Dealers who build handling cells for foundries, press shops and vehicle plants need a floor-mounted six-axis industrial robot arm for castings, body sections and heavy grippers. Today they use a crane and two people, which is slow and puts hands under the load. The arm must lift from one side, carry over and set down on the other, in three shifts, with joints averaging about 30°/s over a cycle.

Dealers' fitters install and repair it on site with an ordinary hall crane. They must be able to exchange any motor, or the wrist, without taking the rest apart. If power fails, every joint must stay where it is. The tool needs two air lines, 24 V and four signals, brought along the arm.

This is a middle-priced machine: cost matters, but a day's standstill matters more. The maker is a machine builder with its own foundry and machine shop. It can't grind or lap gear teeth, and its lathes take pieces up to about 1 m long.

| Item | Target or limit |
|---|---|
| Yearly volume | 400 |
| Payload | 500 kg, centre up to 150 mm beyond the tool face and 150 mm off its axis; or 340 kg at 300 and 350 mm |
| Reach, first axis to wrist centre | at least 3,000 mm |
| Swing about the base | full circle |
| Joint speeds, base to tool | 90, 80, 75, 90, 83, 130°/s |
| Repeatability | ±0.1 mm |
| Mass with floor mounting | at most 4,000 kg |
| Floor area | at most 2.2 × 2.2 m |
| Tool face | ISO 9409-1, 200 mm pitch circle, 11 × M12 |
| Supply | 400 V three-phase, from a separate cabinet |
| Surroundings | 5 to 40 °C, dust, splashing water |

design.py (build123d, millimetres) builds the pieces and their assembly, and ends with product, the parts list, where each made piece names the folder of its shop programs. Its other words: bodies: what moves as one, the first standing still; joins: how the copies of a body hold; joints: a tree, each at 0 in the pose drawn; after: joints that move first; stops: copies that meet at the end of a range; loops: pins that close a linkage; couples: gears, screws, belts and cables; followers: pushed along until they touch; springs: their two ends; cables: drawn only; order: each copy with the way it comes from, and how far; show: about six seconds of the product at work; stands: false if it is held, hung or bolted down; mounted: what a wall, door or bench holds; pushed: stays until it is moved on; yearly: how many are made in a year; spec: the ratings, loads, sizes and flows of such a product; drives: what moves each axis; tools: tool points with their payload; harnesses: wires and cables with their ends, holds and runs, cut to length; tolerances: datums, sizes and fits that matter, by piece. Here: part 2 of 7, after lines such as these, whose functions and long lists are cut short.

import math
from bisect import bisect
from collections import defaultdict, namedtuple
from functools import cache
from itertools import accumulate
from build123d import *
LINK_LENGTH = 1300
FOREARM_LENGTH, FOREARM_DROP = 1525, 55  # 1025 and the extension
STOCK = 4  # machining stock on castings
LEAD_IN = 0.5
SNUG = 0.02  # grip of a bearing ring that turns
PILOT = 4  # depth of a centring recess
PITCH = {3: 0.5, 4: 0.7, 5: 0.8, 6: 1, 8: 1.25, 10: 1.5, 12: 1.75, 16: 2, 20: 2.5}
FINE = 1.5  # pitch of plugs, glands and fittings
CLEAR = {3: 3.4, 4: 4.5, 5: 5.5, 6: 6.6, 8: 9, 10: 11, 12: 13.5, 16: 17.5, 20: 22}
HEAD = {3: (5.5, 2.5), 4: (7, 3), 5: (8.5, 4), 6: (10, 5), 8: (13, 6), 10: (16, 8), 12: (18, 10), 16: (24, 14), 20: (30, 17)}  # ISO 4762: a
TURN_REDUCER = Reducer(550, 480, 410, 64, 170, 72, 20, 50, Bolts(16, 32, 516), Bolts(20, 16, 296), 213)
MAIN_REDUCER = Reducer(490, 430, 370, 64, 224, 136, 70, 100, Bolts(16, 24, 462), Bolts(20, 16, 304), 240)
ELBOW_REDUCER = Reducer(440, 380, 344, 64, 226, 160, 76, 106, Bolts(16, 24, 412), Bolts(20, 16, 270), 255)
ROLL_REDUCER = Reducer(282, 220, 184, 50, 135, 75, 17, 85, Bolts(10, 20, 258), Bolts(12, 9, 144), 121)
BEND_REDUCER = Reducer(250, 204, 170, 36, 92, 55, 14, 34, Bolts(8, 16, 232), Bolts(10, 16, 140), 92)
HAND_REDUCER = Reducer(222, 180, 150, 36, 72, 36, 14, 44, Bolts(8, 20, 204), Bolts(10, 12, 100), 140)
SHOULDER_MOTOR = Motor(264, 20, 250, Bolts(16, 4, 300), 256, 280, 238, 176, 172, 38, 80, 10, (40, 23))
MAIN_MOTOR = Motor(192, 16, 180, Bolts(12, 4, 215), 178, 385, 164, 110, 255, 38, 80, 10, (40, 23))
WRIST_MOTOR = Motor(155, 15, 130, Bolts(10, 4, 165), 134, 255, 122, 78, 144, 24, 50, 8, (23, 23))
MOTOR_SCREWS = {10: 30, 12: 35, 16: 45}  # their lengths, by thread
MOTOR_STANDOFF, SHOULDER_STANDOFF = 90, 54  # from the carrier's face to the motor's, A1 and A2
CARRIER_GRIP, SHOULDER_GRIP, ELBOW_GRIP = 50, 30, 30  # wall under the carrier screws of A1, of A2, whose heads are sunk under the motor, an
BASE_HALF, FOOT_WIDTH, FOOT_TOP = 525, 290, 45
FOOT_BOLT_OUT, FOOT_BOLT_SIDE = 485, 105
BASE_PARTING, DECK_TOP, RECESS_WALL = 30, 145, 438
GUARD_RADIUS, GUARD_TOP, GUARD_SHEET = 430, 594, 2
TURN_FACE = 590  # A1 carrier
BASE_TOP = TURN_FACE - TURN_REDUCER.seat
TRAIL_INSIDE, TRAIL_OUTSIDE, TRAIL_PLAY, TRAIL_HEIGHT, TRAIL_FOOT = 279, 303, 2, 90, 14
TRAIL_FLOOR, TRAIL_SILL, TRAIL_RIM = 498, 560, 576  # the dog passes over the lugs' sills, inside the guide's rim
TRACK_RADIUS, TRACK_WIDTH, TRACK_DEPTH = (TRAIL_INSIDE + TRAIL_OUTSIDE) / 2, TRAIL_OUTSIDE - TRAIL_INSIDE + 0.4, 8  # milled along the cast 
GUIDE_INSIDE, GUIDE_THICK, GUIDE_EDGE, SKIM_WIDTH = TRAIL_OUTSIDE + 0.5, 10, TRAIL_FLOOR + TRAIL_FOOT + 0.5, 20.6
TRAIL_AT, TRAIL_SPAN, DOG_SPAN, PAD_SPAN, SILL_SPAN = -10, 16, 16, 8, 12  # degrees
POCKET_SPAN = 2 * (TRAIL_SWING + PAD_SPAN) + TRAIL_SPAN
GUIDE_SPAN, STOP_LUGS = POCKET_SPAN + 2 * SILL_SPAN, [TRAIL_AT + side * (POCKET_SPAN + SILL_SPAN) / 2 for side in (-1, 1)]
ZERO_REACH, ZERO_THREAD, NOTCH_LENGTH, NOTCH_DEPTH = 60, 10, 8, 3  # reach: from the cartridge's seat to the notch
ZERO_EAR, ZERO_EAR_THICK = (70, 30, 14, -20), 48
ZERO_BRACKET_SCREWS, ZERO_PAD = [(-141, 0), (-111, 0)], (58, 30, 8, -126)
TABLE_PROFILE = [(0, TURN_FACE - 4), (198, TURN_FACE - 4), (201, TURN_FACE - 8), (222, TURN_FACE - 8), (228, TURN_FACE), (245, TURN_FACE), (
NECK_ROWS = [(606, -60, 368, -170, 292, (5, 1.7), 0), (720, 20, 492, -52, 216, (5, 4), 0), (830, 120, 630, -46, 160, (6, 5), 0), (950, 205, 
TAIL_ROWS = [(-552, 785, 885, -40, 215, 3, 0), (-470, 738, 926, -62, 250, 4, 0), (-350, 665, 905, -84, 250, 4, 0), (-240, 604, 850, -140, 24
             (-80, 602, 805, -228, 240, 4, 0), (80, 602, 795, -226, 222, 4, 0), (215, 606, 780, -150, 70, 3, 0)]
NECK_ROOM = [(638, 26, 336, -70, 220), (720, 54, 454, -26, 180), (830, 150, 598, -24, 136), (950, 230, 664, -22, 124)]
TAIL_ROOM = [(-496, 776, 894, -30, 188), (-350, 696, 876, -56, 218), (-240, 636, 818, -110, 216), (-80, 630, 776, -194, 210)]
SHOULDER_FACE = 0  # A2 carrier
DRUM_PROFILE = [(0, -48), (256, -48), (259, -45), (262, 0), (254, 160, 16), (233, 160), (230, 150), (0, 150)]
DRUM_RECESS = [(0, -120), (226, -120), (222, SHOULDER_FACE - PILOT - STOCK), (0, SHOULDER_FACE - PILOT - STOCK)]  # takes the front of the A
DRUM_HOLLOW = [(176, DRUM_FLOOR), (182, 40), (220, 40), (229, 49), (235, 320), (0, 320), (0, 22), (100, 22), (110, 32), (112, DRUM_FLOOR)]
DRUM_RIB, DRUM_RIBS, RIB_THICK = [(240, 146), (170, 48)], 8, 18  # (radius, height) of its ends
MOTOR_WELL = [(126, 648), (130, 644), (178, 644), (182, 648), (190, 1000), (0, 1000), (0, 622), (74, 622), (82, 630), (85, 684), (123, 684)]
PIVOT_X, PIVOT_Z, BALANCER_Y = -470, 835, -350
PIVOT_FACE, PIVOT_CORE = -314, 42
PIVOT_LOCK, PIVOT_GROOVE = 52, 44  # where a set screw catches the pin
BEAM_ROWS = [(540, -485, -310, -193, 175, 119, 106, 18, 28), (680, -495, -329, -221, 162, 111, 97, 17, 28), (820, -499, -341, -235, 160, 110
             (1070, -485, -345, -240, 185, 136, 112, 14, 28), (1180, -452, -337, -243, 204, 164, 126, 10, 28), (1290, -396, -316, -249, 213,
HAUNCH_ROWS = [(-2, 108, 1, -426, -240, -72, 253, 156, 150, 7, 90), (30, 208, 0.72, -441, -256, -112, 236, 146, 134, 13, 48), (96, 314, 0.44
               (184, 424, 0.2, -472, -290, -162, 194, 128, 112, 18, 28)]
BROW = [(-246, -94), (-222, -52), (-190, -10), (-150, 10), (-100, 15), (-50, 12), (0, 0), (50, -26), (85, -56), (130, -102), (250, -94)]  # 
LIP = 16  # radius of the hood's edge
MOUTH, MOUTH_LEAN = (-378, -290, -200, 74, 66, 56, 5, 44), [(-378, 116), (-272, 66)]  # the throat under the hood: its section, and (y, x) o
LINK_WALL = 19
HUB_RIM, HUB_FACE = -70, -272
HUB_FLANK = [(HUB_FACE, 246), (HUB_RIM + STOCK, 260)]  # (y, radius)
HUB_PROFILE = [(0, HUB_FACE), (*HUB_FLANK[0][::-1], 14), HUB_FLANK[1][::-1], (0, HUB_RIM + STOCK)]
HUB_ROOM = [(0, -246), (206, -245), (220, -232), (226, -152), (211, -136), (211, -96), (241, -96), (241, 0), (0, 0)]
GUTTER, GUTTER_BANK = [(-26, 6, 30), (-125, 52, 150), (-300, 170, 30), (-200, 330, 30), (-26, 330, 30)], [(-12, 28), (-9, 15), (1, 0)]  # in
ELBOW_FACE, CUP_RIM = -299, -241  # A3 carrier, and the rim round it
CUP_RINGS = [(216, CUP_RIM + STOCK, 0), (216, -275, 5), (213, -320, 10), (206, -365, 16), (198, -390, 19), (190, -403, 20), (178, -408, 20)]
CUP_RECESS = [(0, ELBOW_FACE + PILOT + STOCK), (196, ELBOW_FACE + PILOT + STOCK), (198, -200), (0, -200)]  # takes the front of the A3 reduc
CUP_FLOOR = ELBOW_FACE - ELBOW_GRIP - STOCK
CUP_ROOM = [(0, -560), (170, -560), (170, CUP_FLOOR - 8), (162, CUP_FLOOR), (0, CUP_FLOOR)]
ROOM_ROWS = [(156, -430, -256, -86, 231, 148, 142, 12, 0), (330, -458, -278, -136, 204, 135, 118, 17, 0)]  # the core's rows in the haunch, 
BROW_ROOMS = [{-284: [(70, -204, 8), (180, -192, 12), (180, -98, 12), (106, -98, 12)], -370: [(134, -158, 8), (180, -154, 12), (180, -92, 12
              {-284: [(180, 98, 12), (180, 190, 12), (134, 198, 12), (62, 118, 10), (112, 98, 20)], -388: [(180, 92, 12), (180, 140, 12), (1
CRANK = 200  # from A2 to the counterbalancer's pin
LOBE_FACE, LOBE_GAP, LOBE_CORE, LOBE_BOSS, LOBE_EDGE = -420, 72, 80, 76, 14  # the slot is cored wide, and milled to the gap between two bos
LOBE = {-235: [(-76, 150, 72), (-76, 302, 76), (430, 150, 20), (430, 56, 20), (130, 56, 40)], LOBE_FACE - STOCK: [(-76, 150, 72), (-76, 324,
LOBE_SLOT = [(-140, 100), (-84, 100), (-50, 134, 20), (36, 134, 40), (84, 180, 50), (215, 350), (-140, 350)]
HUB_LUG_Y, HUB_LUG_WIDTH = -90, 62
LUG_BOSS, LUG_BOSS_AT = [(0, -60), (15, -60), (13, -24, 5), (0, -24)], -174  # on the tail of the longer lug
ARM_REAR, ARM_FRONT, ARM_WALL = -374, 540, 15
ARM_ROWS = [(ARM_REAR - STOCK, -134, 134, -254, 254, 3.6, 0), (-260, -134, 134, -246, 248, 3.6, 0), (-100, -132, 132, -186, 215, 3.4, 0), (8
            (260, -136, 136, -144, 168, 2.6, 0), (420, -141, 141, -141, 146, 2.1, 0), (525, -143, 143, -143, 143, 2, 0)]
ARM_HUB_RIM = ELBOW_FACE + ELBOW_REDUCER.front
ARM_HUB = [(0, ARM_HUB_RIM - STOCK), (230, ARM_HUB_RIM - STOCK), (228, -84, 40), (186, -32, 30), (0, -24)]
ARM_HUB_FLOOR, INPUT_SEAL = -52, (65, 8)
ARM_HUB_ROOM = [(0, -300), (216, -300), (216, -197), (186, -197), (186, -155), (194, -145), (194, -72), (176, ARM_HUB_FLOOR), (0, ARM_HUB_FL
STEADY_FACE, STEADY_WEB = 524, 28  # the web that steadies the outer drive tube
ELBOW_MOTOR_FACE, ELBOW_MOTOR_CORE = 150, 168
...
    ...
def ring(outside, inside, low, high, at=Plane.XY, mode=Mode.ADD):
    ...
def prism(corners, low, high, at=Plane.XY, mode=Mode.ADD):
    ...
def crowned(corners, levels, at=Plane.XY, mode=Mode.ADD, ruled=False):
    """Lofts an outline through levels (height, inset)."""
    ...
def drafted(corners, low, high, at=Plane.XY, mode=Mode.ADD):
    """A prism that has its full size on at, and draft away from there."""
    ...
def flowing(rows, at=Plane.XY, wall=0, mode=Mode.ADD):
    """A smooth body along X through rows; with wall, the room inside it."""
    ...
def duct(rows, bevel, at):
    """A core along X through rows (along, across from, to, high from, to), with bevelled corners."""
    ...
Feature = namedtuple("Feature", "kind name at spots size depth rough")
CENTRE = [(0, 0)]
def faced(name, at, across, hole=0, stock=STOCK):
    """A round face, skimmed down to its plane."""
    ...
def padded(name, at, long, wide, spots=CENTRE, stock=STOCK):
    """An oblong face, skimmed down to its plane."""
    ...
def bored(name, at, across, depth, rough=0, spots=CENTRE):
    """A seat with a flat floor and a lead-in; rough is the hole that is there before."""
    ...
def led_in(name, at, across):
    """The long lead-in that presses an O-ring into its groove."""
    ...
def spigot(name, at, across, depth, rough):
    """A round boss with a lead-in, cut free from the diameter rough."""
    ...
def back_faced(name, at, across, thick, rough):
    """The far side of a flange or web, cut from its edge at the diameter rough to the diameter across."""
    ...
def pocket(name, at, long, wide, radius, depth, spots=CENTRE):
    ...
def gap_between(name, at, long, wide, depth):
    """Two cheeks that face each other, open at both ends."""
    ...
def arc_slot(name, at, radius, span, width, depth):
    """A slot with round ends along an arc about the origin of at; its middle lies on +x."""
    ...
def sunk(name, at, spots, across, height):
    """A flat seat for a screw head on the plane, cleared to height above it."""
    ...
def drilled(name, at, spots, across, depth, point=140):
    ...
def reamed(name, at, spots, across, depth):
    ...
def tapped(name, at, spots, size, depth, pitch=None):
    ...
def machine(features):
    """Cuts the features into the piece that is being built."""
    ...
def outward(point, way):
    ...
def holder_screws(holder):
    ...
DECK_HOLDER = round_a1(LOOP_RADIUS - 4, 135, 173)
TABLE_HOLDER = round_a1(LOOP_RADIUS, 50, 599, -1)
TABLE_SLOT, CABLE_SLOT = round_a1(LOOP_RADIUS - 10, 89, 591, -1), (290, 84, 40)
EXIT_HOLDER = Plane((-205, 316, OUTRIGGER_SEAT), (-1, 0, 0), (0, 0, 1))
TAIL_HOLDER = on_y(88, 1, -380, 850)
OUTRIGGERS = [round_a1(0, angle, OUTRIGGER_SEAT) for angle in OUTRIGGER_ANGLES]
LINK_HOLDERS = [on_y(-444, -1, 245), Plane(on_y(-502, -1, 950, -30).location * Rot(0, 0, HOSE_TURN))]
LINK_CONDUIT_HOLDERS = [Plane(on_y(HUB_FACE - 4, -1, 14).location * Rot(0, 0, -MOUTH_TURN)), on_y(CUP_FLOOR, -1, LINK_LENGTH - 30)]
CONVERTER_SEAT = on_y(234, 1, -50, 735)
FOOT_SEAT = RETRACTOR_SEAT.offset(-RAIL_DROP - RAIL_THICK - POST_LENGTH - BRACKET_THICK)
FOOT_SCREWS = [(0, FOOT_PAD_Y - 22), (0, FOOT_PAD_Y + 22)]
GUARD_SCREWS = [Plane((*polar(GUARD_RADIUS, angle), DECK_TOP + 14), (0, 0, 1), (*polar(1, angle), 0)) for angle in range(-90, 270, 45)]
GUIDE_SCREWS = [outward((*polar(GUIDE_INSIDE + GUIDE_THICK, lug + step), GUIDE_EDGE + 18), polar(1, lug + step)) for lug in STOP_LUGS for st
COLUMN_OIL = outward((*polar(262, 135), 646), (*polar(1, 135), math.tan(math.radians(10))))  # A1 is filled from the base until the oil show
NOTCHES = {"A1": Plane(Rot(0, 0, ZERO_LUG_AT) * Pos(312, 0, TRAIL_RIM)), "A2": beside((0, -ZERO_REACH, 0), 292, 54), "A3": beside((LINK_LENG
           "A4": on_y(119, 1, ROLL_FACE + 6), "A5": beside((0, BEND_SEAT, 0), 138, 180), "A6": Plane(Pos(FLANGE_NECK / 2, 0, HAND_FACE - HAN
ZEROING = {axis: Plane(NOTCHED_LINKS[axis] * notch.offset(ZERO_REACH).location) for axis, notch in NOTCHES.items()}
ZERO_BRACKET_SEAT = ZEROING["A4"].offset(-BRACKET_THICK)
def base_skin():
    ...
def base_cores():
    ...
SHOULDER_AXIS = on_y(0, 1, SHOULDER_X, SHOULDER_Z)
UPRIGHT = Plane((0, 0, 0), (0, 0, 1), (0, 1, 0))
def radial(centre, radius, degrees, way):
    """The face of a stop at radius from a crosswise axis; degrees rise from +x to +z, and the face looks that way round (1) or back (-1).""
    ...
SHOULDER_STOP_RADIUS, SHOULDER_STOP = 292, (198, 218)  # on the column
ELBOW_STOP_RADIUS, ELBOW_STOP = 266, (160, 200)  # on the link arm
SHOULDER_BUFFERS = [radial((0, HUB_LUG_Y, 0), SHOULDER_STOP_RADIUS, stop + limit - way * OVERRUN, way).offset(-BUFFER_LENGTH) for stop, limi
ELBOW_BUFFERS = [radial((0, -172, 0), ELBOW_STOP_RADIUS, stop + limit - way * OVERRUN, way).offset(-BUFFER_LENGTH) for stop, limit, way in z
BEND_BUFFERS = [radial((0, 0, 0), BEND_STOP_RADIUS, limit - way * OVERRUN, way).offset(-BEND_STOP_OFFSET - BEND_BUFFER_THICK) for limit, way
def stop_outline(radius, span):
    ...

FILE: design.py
def buffer_lug(seat, length):
    """A ramp on a hub's rim that ends in the seat of a buffer."""
    loft([outline(oblong(110, HUB_LUG_WIDTH, 10, -24), seat), outline(oblong(110, HUB_LUG_WIDTH - 10, 14, -32), seat.offset(-45)),
          outline(oblong(70, 30, 10, -length / 2.4), seat.offset(-length))], ruled=True)


@cache
def column_skin():
    with BuildPart() as hollow:
        turned(DRUM_HOLLOW, SHOULDER_AXIS)
        for k in range(DRUM_RIBS):
            spoke = Plane(SHOULDER_AXIS.location * Rot(0, 0, k * 360 / DRUM_RIBS))
            ends = [outline([(-RIB_THICK / 2 - 2, -2), (RIB_THICK / 2 + 2, -2), (RIB_THICK / 2 + 2 - top / 36, top), (top / 36 - RIB_THICK / 2 - 2, top)], Plane(spoke.location * on_x(r).location))
                    for r, top in DRUM_RIB]
            loft(ends, ruled=True, mode=Mode.SUBTRACT)
    with BuildPart() as skin:
        turned(TABLE_PROFILE)
        flowing(NECK_ROWS, UPRIGHT)
        flowing(TAIL_ROWS, on_y(0, -1))
        turned(DRUM_PROFILE, SHOULDER_AXIS)
        add(hollow.part, mode=Mode.SUBTRACT)
        turned(DRUM_RECESS, SHOULDER_AXIS, Mode.SUBTRACT)
        turned([(0, 150), (68, 150), (58, -PIVOT_FACE + STOCK), (0, -PIVOT_FACE + STOCK)], on_y(0, -1, PIVOT_X, PIVOT_Z))
        drafted(stop_outline(SHOULDER_STOP_RADIUS, SHOULDER_STOP), -30, 122, flipped(SHOULDER_AXIS))
        drafted(oblong(CONVERTER_BOX[0], CONVERTER_BOX[1] + 50, 12, v=25), 0, 70, CONVERTER_SEAT.offset(-70))
        drafted(oblong(44, 104, 8), 0, 90, TAIL_HOLDER.offset(-90))
        prism(sector(TRAIL_INSIDE, TRAIL_OUTSIDE - 1, DOG_SPAN, TRAIL_AT + 180), TRAIL_SILL + 3, TURN_FACE + 10)
        turned([(0, -16), (15, -16), (13, 0), (0, 0)], ZEROING["A1"])
        drafted(oblong(*ZERO_EAR), 2 - ZERO_EAR_THICK, 0, ZEROING["A2"])
        turned([(0, -50), (20, -50), (16, 0), (0, 0)], COLUMN_OIL)
    return skin.part


@cache
def column_cores():
    with BuildPart() as room:
        duct(NECK_ROOM, 46, UPRIGHT)
        duct(TAIL_ROOM, 42, on_y(0, -1))
        ring(520, 0, -300, 300, SHOULDER_AXIS, Mode.SUBTRACT)
        turned([(0, 560), (600, 560), (600, 646), (170, 646), (170, 720), (0, 720)], mode=Mode.SUBTRACT)
        turned(MOTOR_WELL)
        ring(PIVOT_CORE, 0, 150, 60 - PIVOT_FACE, on_y(0, -1, PIVOT_X, PIVOT_Z))
    with BuildPart() as slot:
        prism(oblong(*CABLE_SLOT), -40, 1, TABLE_SLOT)
    return room.part, slot.part


def beam_corners(outer, widest, inner, half, face, back, crown, edge):
    side = [(outer + crown, face, edge), (widest, half, 56), (inner - 5, back, 40)]
    return [(outer, 0, 4.5 * face), *side, (inner, 0, 4.5 * back), *[(y, -z, r) for y, z, r in side[::-1]]]


def stations(corners):
    """Three points on each line and arc of an outline."""
    edges = [(Edge.make_line if len(stroke) == 2 else Edge.make_three_point_arc)(*stroke) for stroke in strokes(corners)]
    return [tuple(edge @ (k / 3))[:2] for edge in edges for k in range(3)]


def hoop(corners, along):
    """An outline (y, z) across the link arm. along is its x, or where it is bent, the x of each of its stations."""
    spots = stations(corners)
    points = [(x, *spot) for x, spot in zip(along if isinstance(along, list) else [along] * len(spots), spots)]
    return Wire([Edge.make_spline((points + points)[k:k + 4], parameters=[0, 1, 2, 3]) for k in range(0, len(points), 3)])


def read_off(table, at):
    k = min(max(bisect([u for u, _ in table], at), 1), len(table) - 1)
    (start, low), (end, high) = table[k - 1], table[k]
    return low + (high - low) * (at - start) / (end - start)


def haunch_bend(gap, crown_at, share, *sizes):
    """The x of each station of a haunch row; just outside the widest line it passes from the hub's curve to the brow's."""
    along = []
    for y, z in stations(beam_corners(*sizes)):
        round_hub, outer = math.sqrt((read_off(HUB_FLANK, y) + gap) ** 2 - z ** 2), min(max((sizes[1] + 10 - y) / 40, 0), 1)
        along.append(round_hub + outer * (crown_at + share * read_off(BROW, z) - round_hub))
    return along


def hooded_beam():
    """One skin: the beam flares into the hub, rolls in at the lip of the hood, and runs back as a scoop to the throat."""
    outside = [hoop(beam_corners(*row[3:]), haunch_bend(*row)) for row in HAUNCH_ROWS] + [hoop(beam_corners(*sizes), x) for x, *sizes in BEAM_ROWS]
    edge, bend = beam_corners(*HAUNCH_ROWS[0][3:]), haunch_bend(*HAUNCH_ROWS[0])
    lip = [hoop(inset(edge, LIP - out), [x - ahead for x in bend]) for out, ahead in (polar(LIP, angle) for angle in (0, 40, 80, 120))]
    throat = hoop(beam_corners(*MOUTH), [read_off(MOUTH_LEAN, y) for y, _ in stations(beam_corners(*MOUTH))])
    sides = [face for hoops in (outside, lip, [lip[-1], throat]) for face in Shell.make_loft(hoops).faces()]
    add(Solid(Shell([*sides, Face(throat), Face(outside[-1])])))


@cache
def link_skin():
    with BuildPart() as lobe:
        loft([outline(corners, on_y(y, -1)) for y, corners in LOBE.items()], ruled=True)
        fillet(lobe.faces().sort_by(Axis.Y)[0].edges(), LOBE_EDGE)
    with BuildPart() as skin:
        turned(HUB_PROFILE, on_y(0))
        crowned(GUTTER, GUTTER_BANK, on_y(HUB_FACE, -1), Mode.SUBTRACT)
        loft([Face(Wire.make_ellipse(radius / math.cos(math.radians(tilt)), radius, Plane(on_y(y, 1, LINK_LENGTH).location * Rot(0, -tilt, 0)))) for radius, y, tilt in CUP_RINGS])
        add(lobe.part)
        for seat, length in zip(SHOULDER_BUFFERS, (110, 200)):
            buffer_lug(seat, length)
        turned(LUG_BOSS, Plane(SHOULDER_BUFFERS[1].location * on_x(0, 1, 0, LUG_BOSS_AT).location))
        prism(stop_outline(ELBOW_STOP_RADIUS, ELBOW_STOP), 150, 262, on_y(0, -1, LINK_LENGTH))
        for seat in LINK_HOLDERS:
            crowned(oblong(46, 156, 8), [(-40, -10), (STOCK, 0)], seat, ruled=True)
        crowned(oblong(*HOLDER_PAD), [(-20, -4), (0, 0)], LINK_CONDUIT_HOLDERS[0], ruled=True)
        datum = radial((0, -196, 0), 243, 230, 1)  # the foundry's clamping boss
        crowned([(-42, -24, 6), (42, -24, 6), (-10, 28, 6)], [(0, 0), (32, 13)], Plane(datum.origin, -datum.z_dir, datum.x_dir), ruled=True)
        hooded_beam()
        turned(CUP_RECESS, on_y(0, 1, LINK_LENGTH), Mode.SUBTRACT)
    return skin.part


@cache
def link_cores():
    with BuildPart() as room:
        loft([outline([(y, z) for y, z, _ in inset(beam_corners(outer, widest, inner, half - 6, *rest), LINK_WALL)], on_x(x))
              for x, outer, widest, inner, half, *rest in ROOM_ROWS + BEAM_ROWS[:-1]], ruled=True)
        prism(inset(beam_corners(*MOUTH), -2), 50, 230, on_x(0))
        turned([(0, HUB_FACE - 3), (233, HUB_FACE - 3), (250, -253), (256, 0), (0, 0)], on_y(0), Mode.SUBTRACT)
        for side in BROW_ROOMS:
            loft([outline(corners, on_y(y, -1)) for y, corners in side.items()], ruled=True)
        turned([(0, -560), (194, -560), (194, CUP_FLOOR - 5), (220, CUP_FLOOR - 5), (220, 0), (0, 0)], on_y(0, 1, LINK_LENGTH), Mode.SUBTRACT)
        prism(oblong(100, 210, 45, CUP_FLOOR - 53), 1040, 1220, on_x(0))
        turned(CUP_ROOM, on_y(0, 1, LINK_LENGTH))
    with BuildPart() as hub:
        turned(HUB_ROOM, on_y(0))
    with BuildPart() as slot:
        prism(LOBE_SLOT, -LOBE_CORE / 2, LOBE_CORE / 2, on_y(BALANCER_Y, -1))
        for side in (1, -1):
            ring(LOBE_BOSS, 0, LOBE_GAP / 2 - STOCK, LOBE_CORE, on_y(BALANCER_Y, side, 0, CRANK), Mode.SUBTRACT)
    return room.part, hub.part, slot.part


ROLL_AXIS = on_x(0, 1, 0, -FOREARM_DROP)


@cache
def arm_skin():
    with BuildPart() as skin:
        flowing(ARM_ROWS, on_z(-FOREARM_DROP))
        turned([(0, 470), (132, 470), (RING_RADIUS, 508, 12), (RING_RADIUS, ARM_FRONT + STOCK), (0, ARM_FRONT + STOCK)], ROLL_AXIS)
        turned(ARM_HUB, on_y(0))
        turned([(0, 60), (140, 60), (126, ELBOW_MOTOR_FACE + STOCK), (0, ELBOW_MOTOR_FACE + STOCK)], on_y(0))
        for seat in ELBOW_BUFFERS:
            buffer_lug(seat, 120)
        drafted(oblong(*ZERO_EAR), -ZERO_EAR_THICK, 0, ZEROING["A3"])
        prism(oblong(*MOTOR_PLATE), ARM_REAR - STOCK - 1, ARM_REAR + 22, ROLL_AXIS)
        for x in POST_X:
            crowned(oblong(56, 90, 12, x, FOOT_PAD_Y), [(-90, -12), (STOCK, 4)], FOOT_SEAT, ruled=True)
    return skin.part


@cache
def arm_cores():
    with BuildPart() as room:
        flowing([(-254, *ARM_ROWS[1][1:]), *ARM_ROWS[2:-1], (495, *ARM_ROWS[-1][1:])], on_z(-FOREARM_DROP), ARM_WALL)
        turned([(0, -300), (212, -300), (212, -66, 20), (184, ARM_HUB_FLOOR + ARM_WALL, 20), (0, ARM_HUB_FLOOR + ARM_WALL)], on_y(0), Mode.SUBTRACT)
        ring(250, 0, 108, 200, on_y(0), Mode.SUBTRACT)
        ring(224, 0, 470, ARM_FRONT + 90, ROLL_AXIS)
        ring(300, STEADY_BEARING.outside - 2 * STOCK, STEADY_FACE - STEADY_WEB, STEADY_FACE, ROLL_AXIS, Mode.SUBTRACT)
        ring(ELBOW_MOTOR_CORE, 0, 100, ELBOW_MOTOR_FACE + 70, on_y(0))
        ring(72, 0, BULKHEAD_FACE - 10, -240, ROLL_AXIS)
        prism(GEAR_ROOM, ARM_REAR - 70, BULKHEAD_FACE - STOCK, ROLL_AXIS)
    with BuildPart() as hub:
        turned(ARM_HUB_ROOM, on_y(0))
    return room.part, hub.part


@cache
def extension_skin():
    with BuildPart() as skin:
        turned(EXTENSION_PROFILE)
        for turn in (0, 180):
            crowned(EXTENSION_RIB, [(-6, 2), (0, 0), (6, 2)], Plane(Rot(0, 0, turn) * on_y(0, -1).location), ruled=True)
        crowned(oblong(*ZERO_PAD), [(-34, -3), (STOCK, 0)], ZERO_BRACKET_SEAT, ruled=True)
    return skin.part


def side_outline(radius=SIDE_RADIUS):
    """The long side of the wrist: round about A5, blunt at the rear."""
    return [(radius, -radius, radius - 0.5), (radius, radius, radius - 0.5), (SIDE_REAR + 22, radius, 72), (SIDE_REAR - 4, 0, 200), (SIDE_REAR + 22, -radius, 72)]


@cache
def wrist_skin():
    with BuildPart() as skin:
        flowing(WRIST_ROWS)
        prism(side_outline(), 70, CHEEK_FACE + STOCK, on_y(0))
        flank = [(x, z) for x, _, z in (BEND_BUFFERS[1].from_local_coords((along, 0)) for along in SWING_FLANK)] + [(200, 156)]
        prism(SWING_ROOT + flank + [(x, -z) for x, z in flank[::-1]], -200, 200, on_y(0), Mode.SUBTRACT)
        crowned(side_outline(), [(-SIDE_INNER, SIDE_BEVEL), (SIDE_BEVEL - SIDE_INNER, 0), (STOCK - COVER_FACE, 0)], on_y(0, -1), ruled=True)
    return skin.part


@cache
def wrist_cores():
    with BuildPart() as room:
        prism(MITRE_ROOM, -68, CHEEK_FACE + 60, on_y(0))
        ring(MITRE_CORE, 0, ROLL_FACE - 60, -330, on_x(0))
        for x in CROSS_X:
            ring(MITRE_CORE, 0, 60, 50 - COVER_FACE, on_y(0, -1, x))
    with BuildPart() as eye:
        ring(130, 0, 40, 50 - COVER_FACE, on_y(0, -1))
    return room.part, eye.part


@cache
def cover_skin():
    with BuildPart() as skin:
        crowned(side_outline(), COVER_CROWN)
    return skin.part


@cache
def cover_cores():
    with BuildPart() as room:
        crowned(COVER_ROOM, COVER_HOLLOW, ruled=True)
    return (room.part,)


@cache
def cheek_skin():
    with BuildPart() as skin:
        crowned(side_outline(), CHEEK_CROWN)
    return skin.part


@cache
def swivel_skin():
    with BuildPart() as skin:
        turned(BALL_PROFILE, Plane((0, 0, 0), (-1, 0, 0), (0, 1, 0)))
        turned([(0, 0), (NOSE_RADIUS + 3, 0), (NOSE_RADIUS, HAND_SEAT + STOCK), (0, HAND_SEAT + STOCK)], on_x(0))
        fillet([e for e in skin.edges() if e.geom_type == GeomType.BSPLINE], 24)
        crowned(SIDE_RELIEF, [(83, SIDE_BEVEL + 3), (140, SIDE_BEVEL - 54)], on_y(0, -1), Mode.SUBTRACT, ruled=True)
        ring(TRUNNION_SHOULDER + 2 * STOCK, 0, 80, -BALL_PROFILE[0][1], on_y(0, -1))
        crowned(oblong(20, 52, 9, 176), [(NOSE_RADIUS - 8, -2), (NOSE_RADIUS + 5, 1)], on_y(0, -1), ruled=True)
        turned(BALL_BOSS, outward((0, 0, 0), polar(1, BALL_BOSS_AT)))
        drafted(oblong(26, 62, 3, -133, BEND_SEAT + STOCK - 31), -12, 12)  # carries the zero notch of A5
        horn = [tuple(ZEROING["A6"].from_local_coords((along, 0)))[:2] for along in (54, -12)]
        drafted([*horn, (HAND_SEAT + STOCK, 149), (HAND_SEAT + STOCK, 100)], -12, 12)  # carries the cartridge of A6
    return skin.part


@cache
def swivel_cores():
    with BuildPart() as room:
        turned(BALL_ROOM, on_y(0))
        ring(104, 0, HAND_FLOOR - MITRE_PAIR - HAND_LIP, 200, on_x(0), Mode.SUBTRACT)
        ring(MITRE_CORE, 0, 50, 50 - COVER_FACE, on_y(0, -1))
        turned([(0, 60), (MITRE_CORE / 2, 60), (MITRE_CORE / 2, HAND_FLOOR + STOCK), (86, HAND_FLOOR + STOCK), (86, HAND_SEAT + 60), (0, HAND_SEAT + 60)], on_x(0))
    return (room.part,)

@cache
def eye_skin():
    """The counterbalancer's rear end: z is the pivot's axis, and x points along the barrel."""
    half = EYE_WIDTH / 2 + STOCK
    with BuildPart() as skin:
        turned([(0, -half), (EYE_OUTSIDE / 2 - 1, -half), (EYE_OUTSIDE / 2, 0), (EYE_OUTSIDE / 2 - 1, half), (0, half)], Plane.XY.rotated((0, 0, 180)))
        turned(EYE_NECK, on_x(0))
    return skin.part


@cache
def eye_cores():
    with BuildPart() as bore:
        ring(EYE_SEAL[1] - 2 * STOCK, 0, -EYE_WIDTH, EYE_WIDTH)
        ring(PIVOT_BEARING.outside - 2 * STOCK, 0, STOCK - PIVOT_BEARING.width / 2, EYE_WIDTH)
    with BuildPart() as socket:
        turned(EYE_ROOM, on_x(0))
    return bore.part, socket.part


# ---------------------------------------------------------------- castings as machined
def cast(skin, cores, features):
    add(skin)
    for core in cores:
        add(core, mode=Mode.SUBTRACT)
    machine(features)


def case_seat(axis, at, reducer, pilot, thread):
    return [bored(f"{axis} reducer pilot H7", at, reducer.case, pilot, reducer.case - 2 * STOCK), led_in(f"{axis} reducer pilot", at, reducer.case),
            tapped(f"{axis} reducer case screws", at, circle_of(reducer.case_bolts), reducer.case_bolts.size, thread)]


def carrier_seat(axis, at, reducer, grip, sunk_by=STOCK + 1):
    """at: the carrier's face, looking at the reducer."""
    bolts, back = reducer.carrier_bolts, flipped(at.offset(-grip))
    return [bored(f"{axis} carrier recess H7", at.offset(PILOT), reducer.carrier, PILOT),
            sunk(f"{axis} carrier screw seats", back, circle_of(bolts), HEAD[bolts.size][0] + 2, sunk_by),
            drilled(f"{axis} carrier screws", at, circle_of(bolts), CLEAR[bolts.size], grip + 1)]


def motor_seat(axis, at, rough, motor=MAIN_MOTOR):
    bolts = motor.bolts
    return [faced(f"{axis} motor face", at, bolts.circle + 41, rough), bored(f"{axis} motor spigot H7", at, motor.spigot, 6, rough),
            tapped(f"{axis} motor screws", at, circle_of(bolts), bolts.size, MOTOR_SCREWS[bolts.size] - motor.plate + 3)]


def holder_seat(name, at, holder):
    return tapped(f"{name} screws", at, holder_screws(holder), 8, 12)


def oil_port(at, reach, step=0):
    """For a DIN 906 M18x1.5 plug. A long way keeps the size of the thread's core as far as step."""
    wide = [drilled("oil way", at, CENTRE, 18 - FINE, step, 118)] if step else []
    return [*wide, drilled("oil way", at.offset(-step), CENTRE, 12, reach - step), tapped("oil plug", at, CENTRE, 18, 14, FINE)]


def buffer_seats(seats):
    return [tapped("buffer screw", seat, CENTRE, 10, 22) for seat in seats]


def cartridge_seat(axis, wall):
    return [drilled(f"{axis} zeroing cartridge", ZEROING[axis], CENTRE, ZERO_THREAD - PITCH[ZERO_THREAD], wall + 2), tapped(f"{axis} zeroing cartridge", ZEROING[axis], CENTRE, ZERO_THREAD, 12)]


def zero_notch(axis):
    return Feature("notch", f"{axis} zero notch", NOTCHES[axis], CENTRE, NOTCH_LENGTH, NOTCH_DEPTH, 0)


FEET = [Plane.XY.rotated((0, 0, 90 * quarter)) for quarter in range(4)]
FOOT_BOLTS = [tuple(foot.from_local_coords((FOOT_BOLT_OUT, side * FOOT_BOLT_SIDE)))[:2] for foot in FEET for side in (-1, 1)]
FOOT_PINS = [(0, -FOOT_BOLT_OUT), (0, FOOT_BOLT_OUT)]
BASE_OIL = [outward((*polar(286, 75), 394), (*polar(1, 75), 0))]
BASE_FEATURES = [
    *[padded("sole", flipped(foot), 150, 310, [(BASE_HALF - 65, 0)]) for foot in FEET],
    faced("A1 reducer face", on_z(BASE_TOP), TURN_REDUCER.flange + 6, TURN_REDUCER.case - 10),
    *case_seat("A1", on_z(BASE_TOP), TURN_REDUCER, 50, 28),
    zero_notch("A1"),
    arc_slot("track of the trailing stop", on_z(TRAIL_FLOOR + TRACK_DEPTH).rotated((0, 0, TRAIL_AT)), TRACK_RADIUS, POCKET_SPAN - 6, TRACK_WIDTH, TRACK_DEPTH),
    *[arc_slot("seat of the stop's guide", on_z(TRAIL_SILL).rotated((0, 0, lug)), GUIDE_INSIDE + SKIM_WIDTH / 2, SILL_SPAN + 2, SKIM_WIDTH, TRAIL_SILL - GUIDE_EDGE) for lug in STOP_LUGS],
    *[tapped("guide screw", seat.offset(-GUIDE_THICK), CENTRE, 10, 18) for seat in GUIDE_SCREWS],
    spigot("guard seat", on_z(172), 2 * (GUARD_RADIUS - GUARD_SHEET), 172 - DECK_TOP, 890),
    holder_seat("conduit holder", DECK_HOLDER, CONDUIT_HOLDER),
    sunk("bolt seats", on_z(FOOT_TOP), FOOT_BOLTS, 34, 4),
    drilled("floor bolts and locating pins", on_z(FOOT_TOP + 2), FOOT_BOLTS + FOOT_PINS, CLEAR[20], FOOT_TOP + 3),
    tapped("connector box screws", on_x(BOX_FRONT, -1), [(y, -z) for y, z in BOX_SCREWS], 8, 16),
    *[tapped("guard screw", seat.offset(-GUARD_SHEET), CENTRE, 6, 11) for seat in GUARD_SCREWS],
    *[feature for port in BASE_OIL for feature in oil_port(port, 40)],
]


def make_base_frame():
    with BuildPart() as piece:
        cast(base_skin(), base_cores(), BASE_FEATURES)
    return piece.part


PIVOT_SEAT = on_y(PIVOT_FACE, -1, PIVOT_X, PIVOT_Z)
PIVOT_LOCK_AXIS = on_z(PIVOT_Z, 1, PIVOT_X, PIVOT_FACE + PIVOT_LOCK)
SHOULDER_SEAT = SHOULDER_AXIS.offset(SHOULDER_FACE)
CONVERTER_SCREWS = grid(120, 80)
COLUMN_FEATURES = [
    faced("A1 hub face", on_z(TURN_FACE - PILOT, -1), 460, 396),
    *carrier_seat("A1", on_z(TURN_FACE, -1), TURN_REDUCER, CARRIER_GRIP),
    bored("way for the A1 input gear", on_z(TURN_FACE, -1), 70, 34),
    pocket("conduit holder seat", TABLE_HOLDER.offset(8), *HOLDER_PAD, 8),
    holder_seat("conduit holder", TABLE_HOLDER, CONDUIT_HOLDER),
    *motor_seat("A1", on_z(TURN_FACE + MOTOR_STANDOFF), 166),
    pocket("conduit holder seat", EXIT_HOLDER.offset(12), *HOLDER_PAD, 12),
    holder_seat("conduit holder", EXIT_HOLDER, CONDUIT_HOLDER),
    *[pocket("outrigger seat", seat.offset(8), 54, 110, 11, 8, [(0, -408)]) for seat in OUTRIGGERS],
    *[tapped("outrigger screws", seat, [(0, -r) for r in OUTRIGGER_SCREWS], 10, 24) for seat in OUTRIGGERS],
    faced("A2 hub face", flipped(SHOULDER_SEAT).offset(PILOT), MAIN_REDUCER.case + 8, 60),
    *motor_seat("A2", SHOULDER_SEAT.offset(SHOULDER_STANDOFF), 220, SHOULDER_MOTOR),
    *carrier_seat("A2", flipped(SHOULDER_SEAT), MAIN_REDUCER, SHOULDER_GRIP, SHOULDER_STANDOFF - SHOULDER_GRIP),
    bored("way for the A2 input gear", SHOULDER_SEAT.offset(22), 70, 23),
    faced("pivot boss", PIVOT_SEAT, 130),
    bored("pivot pin H7", PIVOT_SEAT, PIN, PIVOT_PIN_DEPTH + 2, PIVOT_CORE),
    tapped("pivot pin lock", PIVOT_LOCK_AXIS.offset(62), CENTRE, 10, 42),
    pocket("corner of the converter's seat", CONVERTER_SEAT.offset(16), 110, 34, 11, 16, [(56, 57)]),
    tapped("converter box screws", CONVERTER_SEAT, CONVERTER_SCREWS, 6, 12),
    holder_seat("cable holder", TAIL_HOLDER, CABLE_HOLDER),
    *cartridge_seat("A1", 44),
    *cartridge_seat("A2", ZERO_EAR_THICK),
    *oil_port(COLUMN_OIL, 234, 110),
]


def make_rotating_column():
    with BuildPart() as piece:
        cast(column_skin(), column_cores(), COLUMN_FEATURES)
    return piece.part


HUB_SEAT = on_y(SHOULDER_FACE - MAIN_REDUCER.seat)
LUG_TOP = HUB_LUG_Y + HUB_LUG_WIDTH / 2
ELBOW_SEAT = on_y(ELBOW_FACE, 1, LINK_LENGTH)
CRANK_SEAT = on_y(LOBE_FACE, -1, 0, CRANK)
FORK_TOP = on_z(CRANK + LOBE_BOSS / 2 + 2, 1, 0, BALANCER_Y)
LINK_OIL = [outward((x, -180, z), (x, 0, z)) for x, z in (polar(252, 120), polar(252, 150))]
LINK_FEATURES = [
    bored("A2 reducer flange room", on_y(LUG_TOP), MAIN_REDUCER.flange + 2, LUG_TOP - HUB_SEAT.origin.Y, MAIN_REDUCER.case - 10),
    *case_seat("A2", HUB_SEAT, MAIN_REDUCER, 42, 28),
    faced("A3 hub rim", on_y(CUP_RIM, 1, LINK_LENGTH), ELBOW_REDUCER.flange + 4, ELBOW_REDUCER.case + 10),
    faced("A3 hub face", ELBOW_SEAT.offset(PILOT), ELBOW_REDUCER.case + 6, 26),
    *carrier_seat("A3", ELBOW_SEAT, ELBOW_REDUCER, ELBOW_GRIP),
    gap_between("cheeks of the fork", FORK_TOP, LOBE_BOSS + 2, LOBE_GAP, LOBE_BOSS + 4),
    bored("crank pin cap", CRANK_SEAT.offset(STOCK), PIN_CAP + 2, STOCK),
    drilled("crank pin pilot", CRANK_SEAT, CENTRE, PIN - 1, CRANK_PIN_LENGTH + 3, 118),
    bored("crank pin H7", CRANK_SEAT, PIN, CRANK_PIN_LENGTH + 2),
    tapped("crank pin screws", CRANK_SEAT, circle_of(PIN_CAP_BOLTS), PIN_CAP_BOLTS.size, 16),
    *[pocket("hose holder pad", seat.offset(10), 54, 168, 11, 10) for seat in LINK_HOLDERS],
    *[holder_seat("hose holder", seat, HOSE_HOLDER) for seat in LINK_HOLDERS],
    *[holder_seat("conduit holder", seat, CONDUIT_HOLDER) for seat in LINK_CONDUIT_HOLDERS],
    *buffer_seats(SHOULDER_BUFFERS),
    zero_notch("A2"),
    zero_notch("A3"),
    *[feature for port in LINK_OIL for feature in oil_port(port, 40)],
]


def make_link_arm():
    with BuildPart() as piece:
        cast(link_skin(), link_cores(), LINK_FEATURES)
    return piece.part


ARM_HUB_SEAT = on_y(ELBOW_FACE + ELBOW_REDUCER.seat, -1)
BULKHEAD = flipped(ROLL_AXIS.offset(BULKHEAD_FACE))
ARM_OIL = [outward((x, -128, z), (x, 0, z)) for x, z in (polar(231, 95), polar(231, 275))]
GEAR_OIL = [on_y(131, 1, -332, -125), on_z(-304, -1, -332)]  # level and drain of the rear gears
ARM_FEATURES = [
    faced("front face", ROLL_AXIS.offset(ARM_FRONT), 330, 220),
    bored("extension pilot H7", ROLL_AXIS.offset(ARM_FRONT), RING_SPIGOT, PILOT + 1, 222),
    bored("steady bearing seat F7", ROLL_AXIS.offset(STEADY_FACE), STEADY_BEARING.outside + FLOAT, STEADY_WEB + 1, STEADY_BEARING.outside - 2 * STOCK),
    tapped("extension screws", ROLL_AXIS.offset(ARM_FRONT), circle_of(RING_BOLTS), RING_BOLTS.size, 22),
    padded("rear face", flipped(ROLL_AXIS.offset(ARM_REAR)), 290, 530, stock=STOCK + 1),
    tapped("rear plate screws", flipped(ROLL_AXIS.offset(ARM_REAR)), MOTOR_PLATE_SCREWS, 8, 17),
    reamed("rear plate dowels", flipped(ROLL_AXIS.offset(ARM_REAR)), MOTOR_PLATE_DOWELS, 12, 14),
    faced("bulkhead face", BULKHEAD, 222, 70),
    bored("bearing seat H7", BULKHEAD, HUB_BEARING.outside, HUB_PAIR, 70),
    bored("shaft seal seat H8", BULKHEAD.offset(-HUB_PAIR), 80, 12, 70),
    tapped("retainer screws", BULKHEAD, circle_of(HUB_RETAINER_BOLTS), 5, 12),
    bored("A3 reducer flange room", on_y(ARM_HUB_RIM - STOCK, -1), ELBOW_REDUCER.flange + 2, ARM_HUB_SEAT.origin.Y - ARM_HUB_RIM + STOCK, ELBOW_REDUCER.case - 10),
    *case_seat("A3", ARM_HUB_SEAT, ELBOW_REDUCER, 50, 32),
    bored("shaft seal seat H8", on_y(ARM_HUB_FLOOR, -1), *INPUT_SEAL),
    bored("way for the A3 input gear", on_y(ARM_HUB_FLOOR + INPUT_SEAL[1], -1), 52, 8),
    *motor_seat("A3", on_y(ELBOW_MOTOR_FACE), ELBOW_MOTOR_CORE - 2),
    padded("retractor pads", FOOT_SEAT, 66, 100, [(x, FOOT_PAD_Y) for x in POST_X]),
    tapped("retractor foot screws", FOOT_SEAT, [(x, y) for x in POST_X for _, y in FOOT_SCREWS], 10, 22),
    *buffer_seats(ELBOW_BUFFERS),
    *cartridge_seat("A3", ZERO_EAR_THICK),
    *[feature for port in ARM_OIL + GEAR_OIL for feature in oil_port(port, 42)],
]


def make_arm_housing():
    with BuildPart() as piece:
        cast(arm_skin(), arm_cores(), ARM_FEATURES)
    return piece.part


@cache
def extension_cores():
    with BuildPart() as room:
        turned(EXTENSION_ROOM)
    return (room.part,)


EXTENSION_OIL = [outward((x, y, WEB_FACE + 9), (x, y, 0)) for x, y in (polar(144, 36), polar(144, -36))]
EXTENSION_FEATURES = [
    faced("rear end", on_z(-PILOT, -1), 330, 210),
    spigot("pilot and flange face", on_z(-PILOT, -1), RING_SPIGOT - PILOT_PLAY, PILOT, 2 * RING_RADIUS),
    drilled("ring screws", on_z(0, -1), circle_of(RING_BOLTS), CLEAR[RING_BOLTS.size], RING_THICK + 3),
    back_faced("screw seat", on_z(0, -1), RING_BOLTS.circle - 18, RING_THICK, 2 * RING_RADIUS),
    faced("A4 reducer face", on_z(EXTENSION_LENGTH), 300, 210),
    *case_seat("A4", on_z(EXTENSION_LENGTH), ROLL_REDUCER, ROLL_REDUCER.length - ROLL_REDUCER.seat + 4, 25),
    bored("seal carrier seat", on_z(WEB_FACE), WEB_BORE, WEB_THICK + 2, WEB_BORE - 2 * STOCK),
    back_faced("seal carrier face", on_z(WEB_FACE), WEB_FLANGE + 4, WEB_THICK, WEB_BORE),
    tapped("seal carrier screws", on_z(WEB_FACE), circle_of(WEB_BOLTS), WEB_BOLTS.size, WEB_THICK + 2),
    pocket("zeroing bracket seat", ZERO_BRACKET_SEAT.offset(STOCK + 1), 70, 42, 11, STOCK + 1, [(ZERO_PAD[3], 0)]),
    tapped("zeroing bracket screws", ZERO_BRACKET_SEAT, ZERO_BRACKET_SCREWS, 8, 18),
    *[feature for port in EXTENSION_OIL for feature in oil_port(port, 42)],
]


def make_arm_extension():
    with BuildPart() as piece:
        cast(extension_skin(), extension_cores(), EXTENSION_FEATURES)
    return piece.part


def mitre_seat(at, lip, spots=CENTRE):
    return [bored("mitre bearing seat H7", at, MITRE_BEARING.outside, MITRE_PAIR, MITRE_CORE, spots), bored("bearing shoulder", at.offset(-MITRE_PAIR), MITRE_LIP, lip, MITRE_CORE, spots)]


GEAR_SIDE = on_y(COVER_FACE, -1)
ROLL_BOLTS = [polar(ROLL_REDUCER.carrier_bolts.circle / 2, post + step) for post in (60, 180, 300) for step in (-17, 0, 17)]  # through the carrier's posts
WRIST_OIL = [outward((-262, 10, side * 129), (0, 0, side)) for side in (1, -1)]
WRIST_FEATURES = [
    padded("cheek face", on_y(CHEEK_FACE, 1, -255), 250, 250),
    tapped("cheek screws", on_y(CHEEK_FACE), CHEEK_SCREWS, 12, 23),
    reamed("cheek dowels", on_y(CHEEK_FACE), CHEEK_DOWELS, 12, 14),
    padded("cover face", on_y(COVER_FACE, -1, -128), 500, 250),
    *mitre_seat(GEAR_SIDE, 17, [(x, 0) for x in CROSS_X]),
    bored("support bearing seat H7", GEAR_SIDE, SUPPORT_BEARING.outside, SUPPORT_BEARING.width, 130),
    bored("shaft seal seat H8", GEAR_SIDE.offset(-SUPPORT_BEARING.width), 140, 20, 130),
    reamed("idler stud", GEAR_SIDE, [(IDLER_X, 0)], 16, 26),
    tapped("retainer screws", GEAR_SIDE, SIDE_RETAINER_SCREWS, 5, 12),
    tapped("cover screws", GEAR_SIDE, COVER_SCREWS, 8, 15),
    reamed("cover dowels", GEAR_SIDE, COVER_DOWELS, 12, 15),
    faced("rear face", on_x(ROLL_FACE - PILOT, -1), 250, 60),
    bored("A4 carrier recess H7", on_x(ROLL_FACE - PILOT, -1), ROLL_REDUCER.carrier, PILOT, MITRE_CORE),
    *mitre_seat(on_x(ROLL_FACE, -1), 18),
    tapped("A4 carrier screws", on_x(ROLL_FACE, -1), ROLL_BOLTS, 12, 28),
    zero_notch("A4"),
    *[tapped("buffer stud", seat, CENTRE, 8, 11) for seat in BEND_BUFFERS],
    *[feature for port in WRIST_OIL for feature in oil_port(port, 60)],
]


def make_wrist_body():
    with BuildPart() as piece:
        cast(wrist_skin(), wrist_cores(), WRIST_FEATURES)
    return piece.part


COVER_GRIP, CHEEK_GRIP = 18, 22
COVER_CEILING, COVER_THRUST = COVER_HOLLOW[-1][0], SIDE_STEP + SIDE_HUB + SIDE_WIDTH + THRUST_THICK + 2 * THRUST_WASHERS[20] + END_FLOAT
COVER_FEATURES = [
    padded("sealing face", on_z(0, -1, -128), 500, 250),
    bored("thrust bearing of the A5 input shaft", on_z(COVER_CEILING, -1), 36, COVER_THRUST - COVER_CEILING),
    bored("room for the ends of stud and shaft", on_z(COVER_CEILING, -1), 26, 3, spots=[(IDLER_X, 0), (CROSS_X[1], 0)]),
    drilled("screws", on_z(0, -1), COVER_SCREWS, CLEAR[8], COVER_GRIP + 1),
    reamed("dowels", on_z(0, -1), [(x, -y) for x, y in COVER_DOWELS], 12, 11),
    sunk("screw seats", on_z(COVER_GRIP), COVER_SCREWS, 17, 34),
]


def make_wrist_cover():
    with BuildPart() as piece:
        cast(cover_skin(), cover_cores(), COVER_FEATURES)
    return piece.part


CHEEK_FEATURES = [
    padded("joint face", on_z(0, -1, -128), 510, 250),
    *carrier_seat("A5", on_z(PILOT, -1), BEND_REDUCER, CHEEK_GRIP - PILOT, 14),
    drilled("screws", on_z(0, -1), CHEEK_SCREWS, CLEAR[12], CHEEK_GRIP + 1),
    reamed("dowels", on_z(0, -1), CHEEK_DOWELS, 12, 12),
    sunk("screw seats", on_z(CHEEK_GRIP), CHEEK_SCREWS, 20, 14),
    sunk("cartridge seat", ZEROING["A5"], CENTRE, 28, 6),
    *cartridge_seat("A5", 30),
]


def make_wrist_cheek():
    with BuildPart() as piece:
        cast(cheek_skin(), (), CHEEK_FEATURES)
    return piece.part


SWIVEL_OIL = [outward((130, -94.5, 0), (-1, -1, 0))] + [outward((x, 44, z), (x, 0, z)) for x, z in [polar(142, 195)]]
SWIVEL_FEATURES = [
    faced("A5 reducer face", on_y(BEND_SEAT), 296, 190),
    *case_seat("A5", on_y(BEND_SEAT), BEND_REDUCER, BEND_REDUCER.length - BEND_REDUCER.seat + 4, 17),
    faced("trunnion end", GEAR_SIDE, 130, 60, 3),
    spigot("support bearing seat k5", GEAR_SIDE, TRUNNION + SNUG, SUPPORT_BEARING.width, TRUNNION_SHOULDER + 2 * STOCK),
    spigot("seal track", GEAR_SIDE.offset(-SUPPORT_BEARING.width), TRUNNION_SHOULDER, 17, TRUNNION_SHOULDER + 2 * STOCK),
    *mitre_seat(GEAR_SIDE, 19),
    faced("A6 reducer face", on_x(HAND_SEAT), 240, 170),
    *case_seat("A6", on_x(HAND_SEAT), HAND_REDUCER, HAND_SEAT - HAND_FLOOR - STOCK, 17),
    bored("gear room floor", on_x(HAND_FLOOR + STOCK), 160, STOCK, MITRE_CORE),
    *mitre_seat(on_x(HAND_FLOOR), HAND_LIP + 2),
    tapped("sleeve retainer screws", GEAR_SIDE, circle_of(TRUNNION_BOLTS), TRUNNION_BOLTS.size, 8),
    tapped("pinion retainer screws", on_x(HAND_FLOOR), circle_of(HUB_RETAINER_BOLTS), HUB_RETAINER_BOLTS.size, 10),
    zero_notch("A5"),
    *cartridge_seat("A6", 20),
    tapped("cable clip screw", on_y(-NOSE_RADIUS - 5, -1, 176, -17), CENTRE, 5, 6),
    *[feature for port in SWIVEL_OIL for feature in oil_port(port, 30)],
]


def make_swivel_housing():
    with BuildPart() as piece:
        cast(swivel_skin(), swivel_cores(), SWIVEL_FEATURES)
    return piece.part


BARREL_MOUTH = on_x(BARREL_START + BARREL_SOCKET)
EYE_FEATURES = [
    *[faced("side", on_z(side * EYE_WIDTH / 2, side), EYE_OUTSIDE, 70) for side in (1, -1)],
    bored("bearing seat H7", on_z(EYE_WIDTH / 2), PIVOT_BEARING.outside, (EYE_WIDTH + PIVOT_BEARING.width) / 2, EYE_SEAL[1] - 2 * STOCK),
    bored("shaft seal seat H8", on_z(-EYE_WIDTH / 2, -1), EYE_SEAL[1], 13, EYE_SEAL[1] - 2 * STOCK),
    tapped("cap screws", on_z(EYE_WIDTH / 2), circle_of(EYE_BOLTS), EYE_BOLTS.size, 13),
    faced("socket's end", BARREL_MOUTH, 120),
    bored("barrel thread", BARREL_MOUTH, BARREL_OUTSIDE, BARREL_SOCKET + BARREL_SLACK),
    drilled("breather", on_x(EYE_FLOOR), [(-33, 0)], 3, 24),
]


def make_cylinder_eye():
    with BuildPart() as piece:
        cast(eye_skin(), eye_cores(), EYE_FEATURES)
    return piece.part


# ---------------------------------------------------------------- turned pieces, shafts and gears
# outside and inside are steps (diameter, from z, to z), with a fourth number where a step is a cone; grooves likewise.
Turning = namedtuple("Turning", "outside inside grooves threads features teeth keyway mitre", defaults=[(), (), (), (), None, None, None])
Thread = namedtuple("Thread", "male d pitch start end")
Teeth = namedtuple("Teeth", "count start end phase module backlash", defaults=[MODULE, BACKLASH])  # phase: pitches from +x to the first tooth


def flank(steps):
    """The points (radius, z) along a list of steps."""
    points = [point for step in steps for point in ((step[0] / 2, step[1]), (step[-1 if len(step) > 3 else 0] / 2, step[2]))]
    return [point for point, before in zip(points, [None] + points) if point != before]


def turned_profile(turning):
    """The closed profile, with a lead-in on every square outside corner."""
    outer = flank(turning.outside)
    corners = outer + (flank(turning.inside) or [(0, outer[0][1]), (0, outer[-1][1])])[::-1]
    profile = []
    for before, here, after in zip(corners[-1:] + corners[:-1], corners, corners[1:] + corners[:1]):
        come, go = Vector(*here) - Vector(*before), Vector(*after) - Vector(*here)
        if here[0] and come.normalized().cross(go.normalized()).Z > 0.999 and min(come.length, go.length) > 1.5 * LEAD_IN:
            profile += [tuple(Vector(*here) + way.normalized() * LEAD_IN)[:2] for way in (-come, go)]
        else:
            profile.append(here)
    return profile


def tip_size(teeth):
    return MODULE * (teeth + 2)


def half_gap(radius, module, teeth, backlash):
    """Half the angle between two 20 degree involute teeth, at a radius."""
    pitch, pressure = module * teeth / 2, math.radians(20)
    here = math.acos(min(pitch * math.cos(pressure) / radius, 1))
    return math.degrees(math.pi / 2 / teeth + backlash / 2 / pitch - math.tan(pressure) + pressure + math.tan(here) - here)


def tooth_gap(module, teeth, backlash=BACKLASH):
    """One flank of a gap that lies about +x: root, middle, and a point past the tip."""
    pitch = module * teeth / 2
    return [polar(radius, half_gap(radius, module, teeth, backlash)) for radius in (pitch - 1.25 * module, pitch, pitch + 1.2 * module)]


def gap_outline(points, place):
    left, right = ([place(u, side * v) for u, v in points] for side in (1, -1))
    return Face(Wire([Edge.make_three_point_arc(*left), Edge.make_line(left[2], right[2]), Edge.make_three_point_arc(*right[::-1]), Edge.make_line(right[0], left[0])]))


MITRE_RADIUS = MITRE_MODULE * MITRE_TEETH / 2
MITRE_GAP = tooth_gap(MITRE_MODULE, MITRE_TEETH * math.sqrt(2))
MITRE_BACK, MITRE_NOSE = -38, -25.5  # from the apex


def on_back_cone(u, v):
    """A point of the heel's tooth outline, seen from the apex."""
    return Vector(u / math.sqrt(2), v, u / math.sqrt(2) - 2 * MITRE_RADIUS)


def mitre_head():
    tip = on_back_cone(MITRE_RADIUS * math.sqrt(2) + MITRE_MODULE, 0)
    toe = tip * MITRE_TOE
    return [(2 * (2 * MITRE_RADIUS + MITRE_BACK), MITRE_BACK, tip.Z, 2 * tip.X), (2 * tip.X, tip.Z, toe.Z, 2 * toe.X)]


MITRE_TIP, MITRE_FACE = mitre_head()[-1][1:3]
MITRE_RECESS = (41, MITRE_NOSE, MITRE_FACE)

def turn(turning):
    """Builds a turned piece: blank, grooves, teeth, keyway, then what mill and drill add."""
    turned(turned_profile(turning))
    for across, start, end in turning.grooves:
        ring(400, across, start, end, mode=Mode.SUBTRACT)
    if turning.teeth:
        count, start, end, phase, module, backlash = turning.teeth
        gap = gap_outline(tooth_gap(module, count, backlash), lambda u, v: Vector(u, v, start))
        extrude([gap.rotate(Axis.Z, (k + 0.5 + phase) * 360 / count) for k in range(count)], end - start, dir=(0, 0, 1), mode=Mode.SUBTRACT)
    if turning.mitre is not None:
        gap = loft([gap_outline(MITRE_GAP, lambda u, v: on_back_cone(u, v) * share) for share in (0.55, 1.08)], ruled=True, mode=Mode.PRIVATE)
        add([gap.rotate(Axis.Z, (k + 0.5 + turning.mitre) * 360 / MITRE_TEETH) for k in range(MITRE_TEETH)], mode=Mode.SUBTRACT)
    if turning.keyway:
        width, reach = turning.keyway
        prism(oblong(reach, width, 0, reach / 2), turning.outside[0][1], turning.outside[-1][2], mode=Mode.SUBTRACT)
    if turning.features:
        machine(turning.features)


def key_seat(across, z):
    """The plane on a shaft's +x side in which a key lies."""
    return Plane((across / 2, 0, z), (0, 0, 1), (1, 0, 0))


def key_pocket(across, z, length=LONG_KEY):
    return pocket("keyway, DIN 6885", key_seat(across, z), length, KEY_WIDTH, KEY_WIDTH / 2, KEY_SUNK)


def keyway(bore, width=KEY_WIDTH):
    return width, bore / 2 + 3


def circlip_groove(across, z, way):
    groove, _, thick = RETAINING_RINGS[across]
    return (groove, *sorted((z, z + way * (thick + 0.1))))


Stub = namedtuple("Stub", "steps neck teeth")


def stub(tube, root, way):
    """A splined shaft end that points from z = root up (1) or down (-1), with a neck for the hob and a cone that finds the tube."""
    tip, core = SPLINE_MODULE * (tube.teeth + 2), math.floor(SPLINE_MODULE * (tube.teeth - 2.5))
    neck, cone, end = (root + way * length for length in (STUB_NECK, STUB - STUB_CONE, STUB))
    steps = [(tip, root, cone), (tip, cone, end, core - 1)] if way > 0 else [(core - 1, end, cone, tip), (tip, cone, root)]
    return Stub(steps, (core, *sorted((root, neck))), Teeth(tube.teeth, *sorted((neck, end)), 0, SPLINE_MODULE, SPLINE_BACKLASH))


def spline_section(tube):
    """What the broach takes out of a tube's end."""
    pitch, count = SPLINE_MODULE * tube.teeth / 2, tube.teeth
    side = [(radius, 180 / count - half_gap(radius, SPLINE_MODULE, count, 0)) for radius in (pitch - SPLINE_MODULE, pitch, pitch + 1.2 * SPLINE_MODULE)]
    return [polar(radius, k * 360 / count + way * half) for k in range(count) for way in (-1, 1) for radius, half in side[::-way]]


# Rear gear stage, with z along the forearm
PINION_HUB, SET_SCREW_AT = 44, {"short": 25, "long": 17}
LONG_PINION_HUB = ROLL_PLANE - BEND_PLANE
WHEEL_LENGTH = REAR_WIDTH + REAR_HUB
HUB_SHOULDER, SHAFT_SEAL_WIDTH = 64, 4
BEND_SHOULDER = ROLL_PLANE - 2
ROLL_HUB_START = BEND_SHOULDER + THRUST_SHIM + THRUST_THICK + THRUST_WASHERS[35]
ROLL_HUB_SEAL, BEND_HUB_SEAL = ROLL_HUB_START + 52, -332
ROLL_REAR, BEND_REAR, HAND_REAR = (stub(tube, tube.start, 1) for tube in (ROLL_TUBE, BEND_TUBE, HAND_TUBE))
COUPLING_START = -386
MOTOR_SHAFT_END = ARM_REAR - MOTOR_PLATE_THICK + WRIST_MOTOR.reach


def set_screw_seat(across, z):
    return on_x(-across / 2, -1, 0, z)
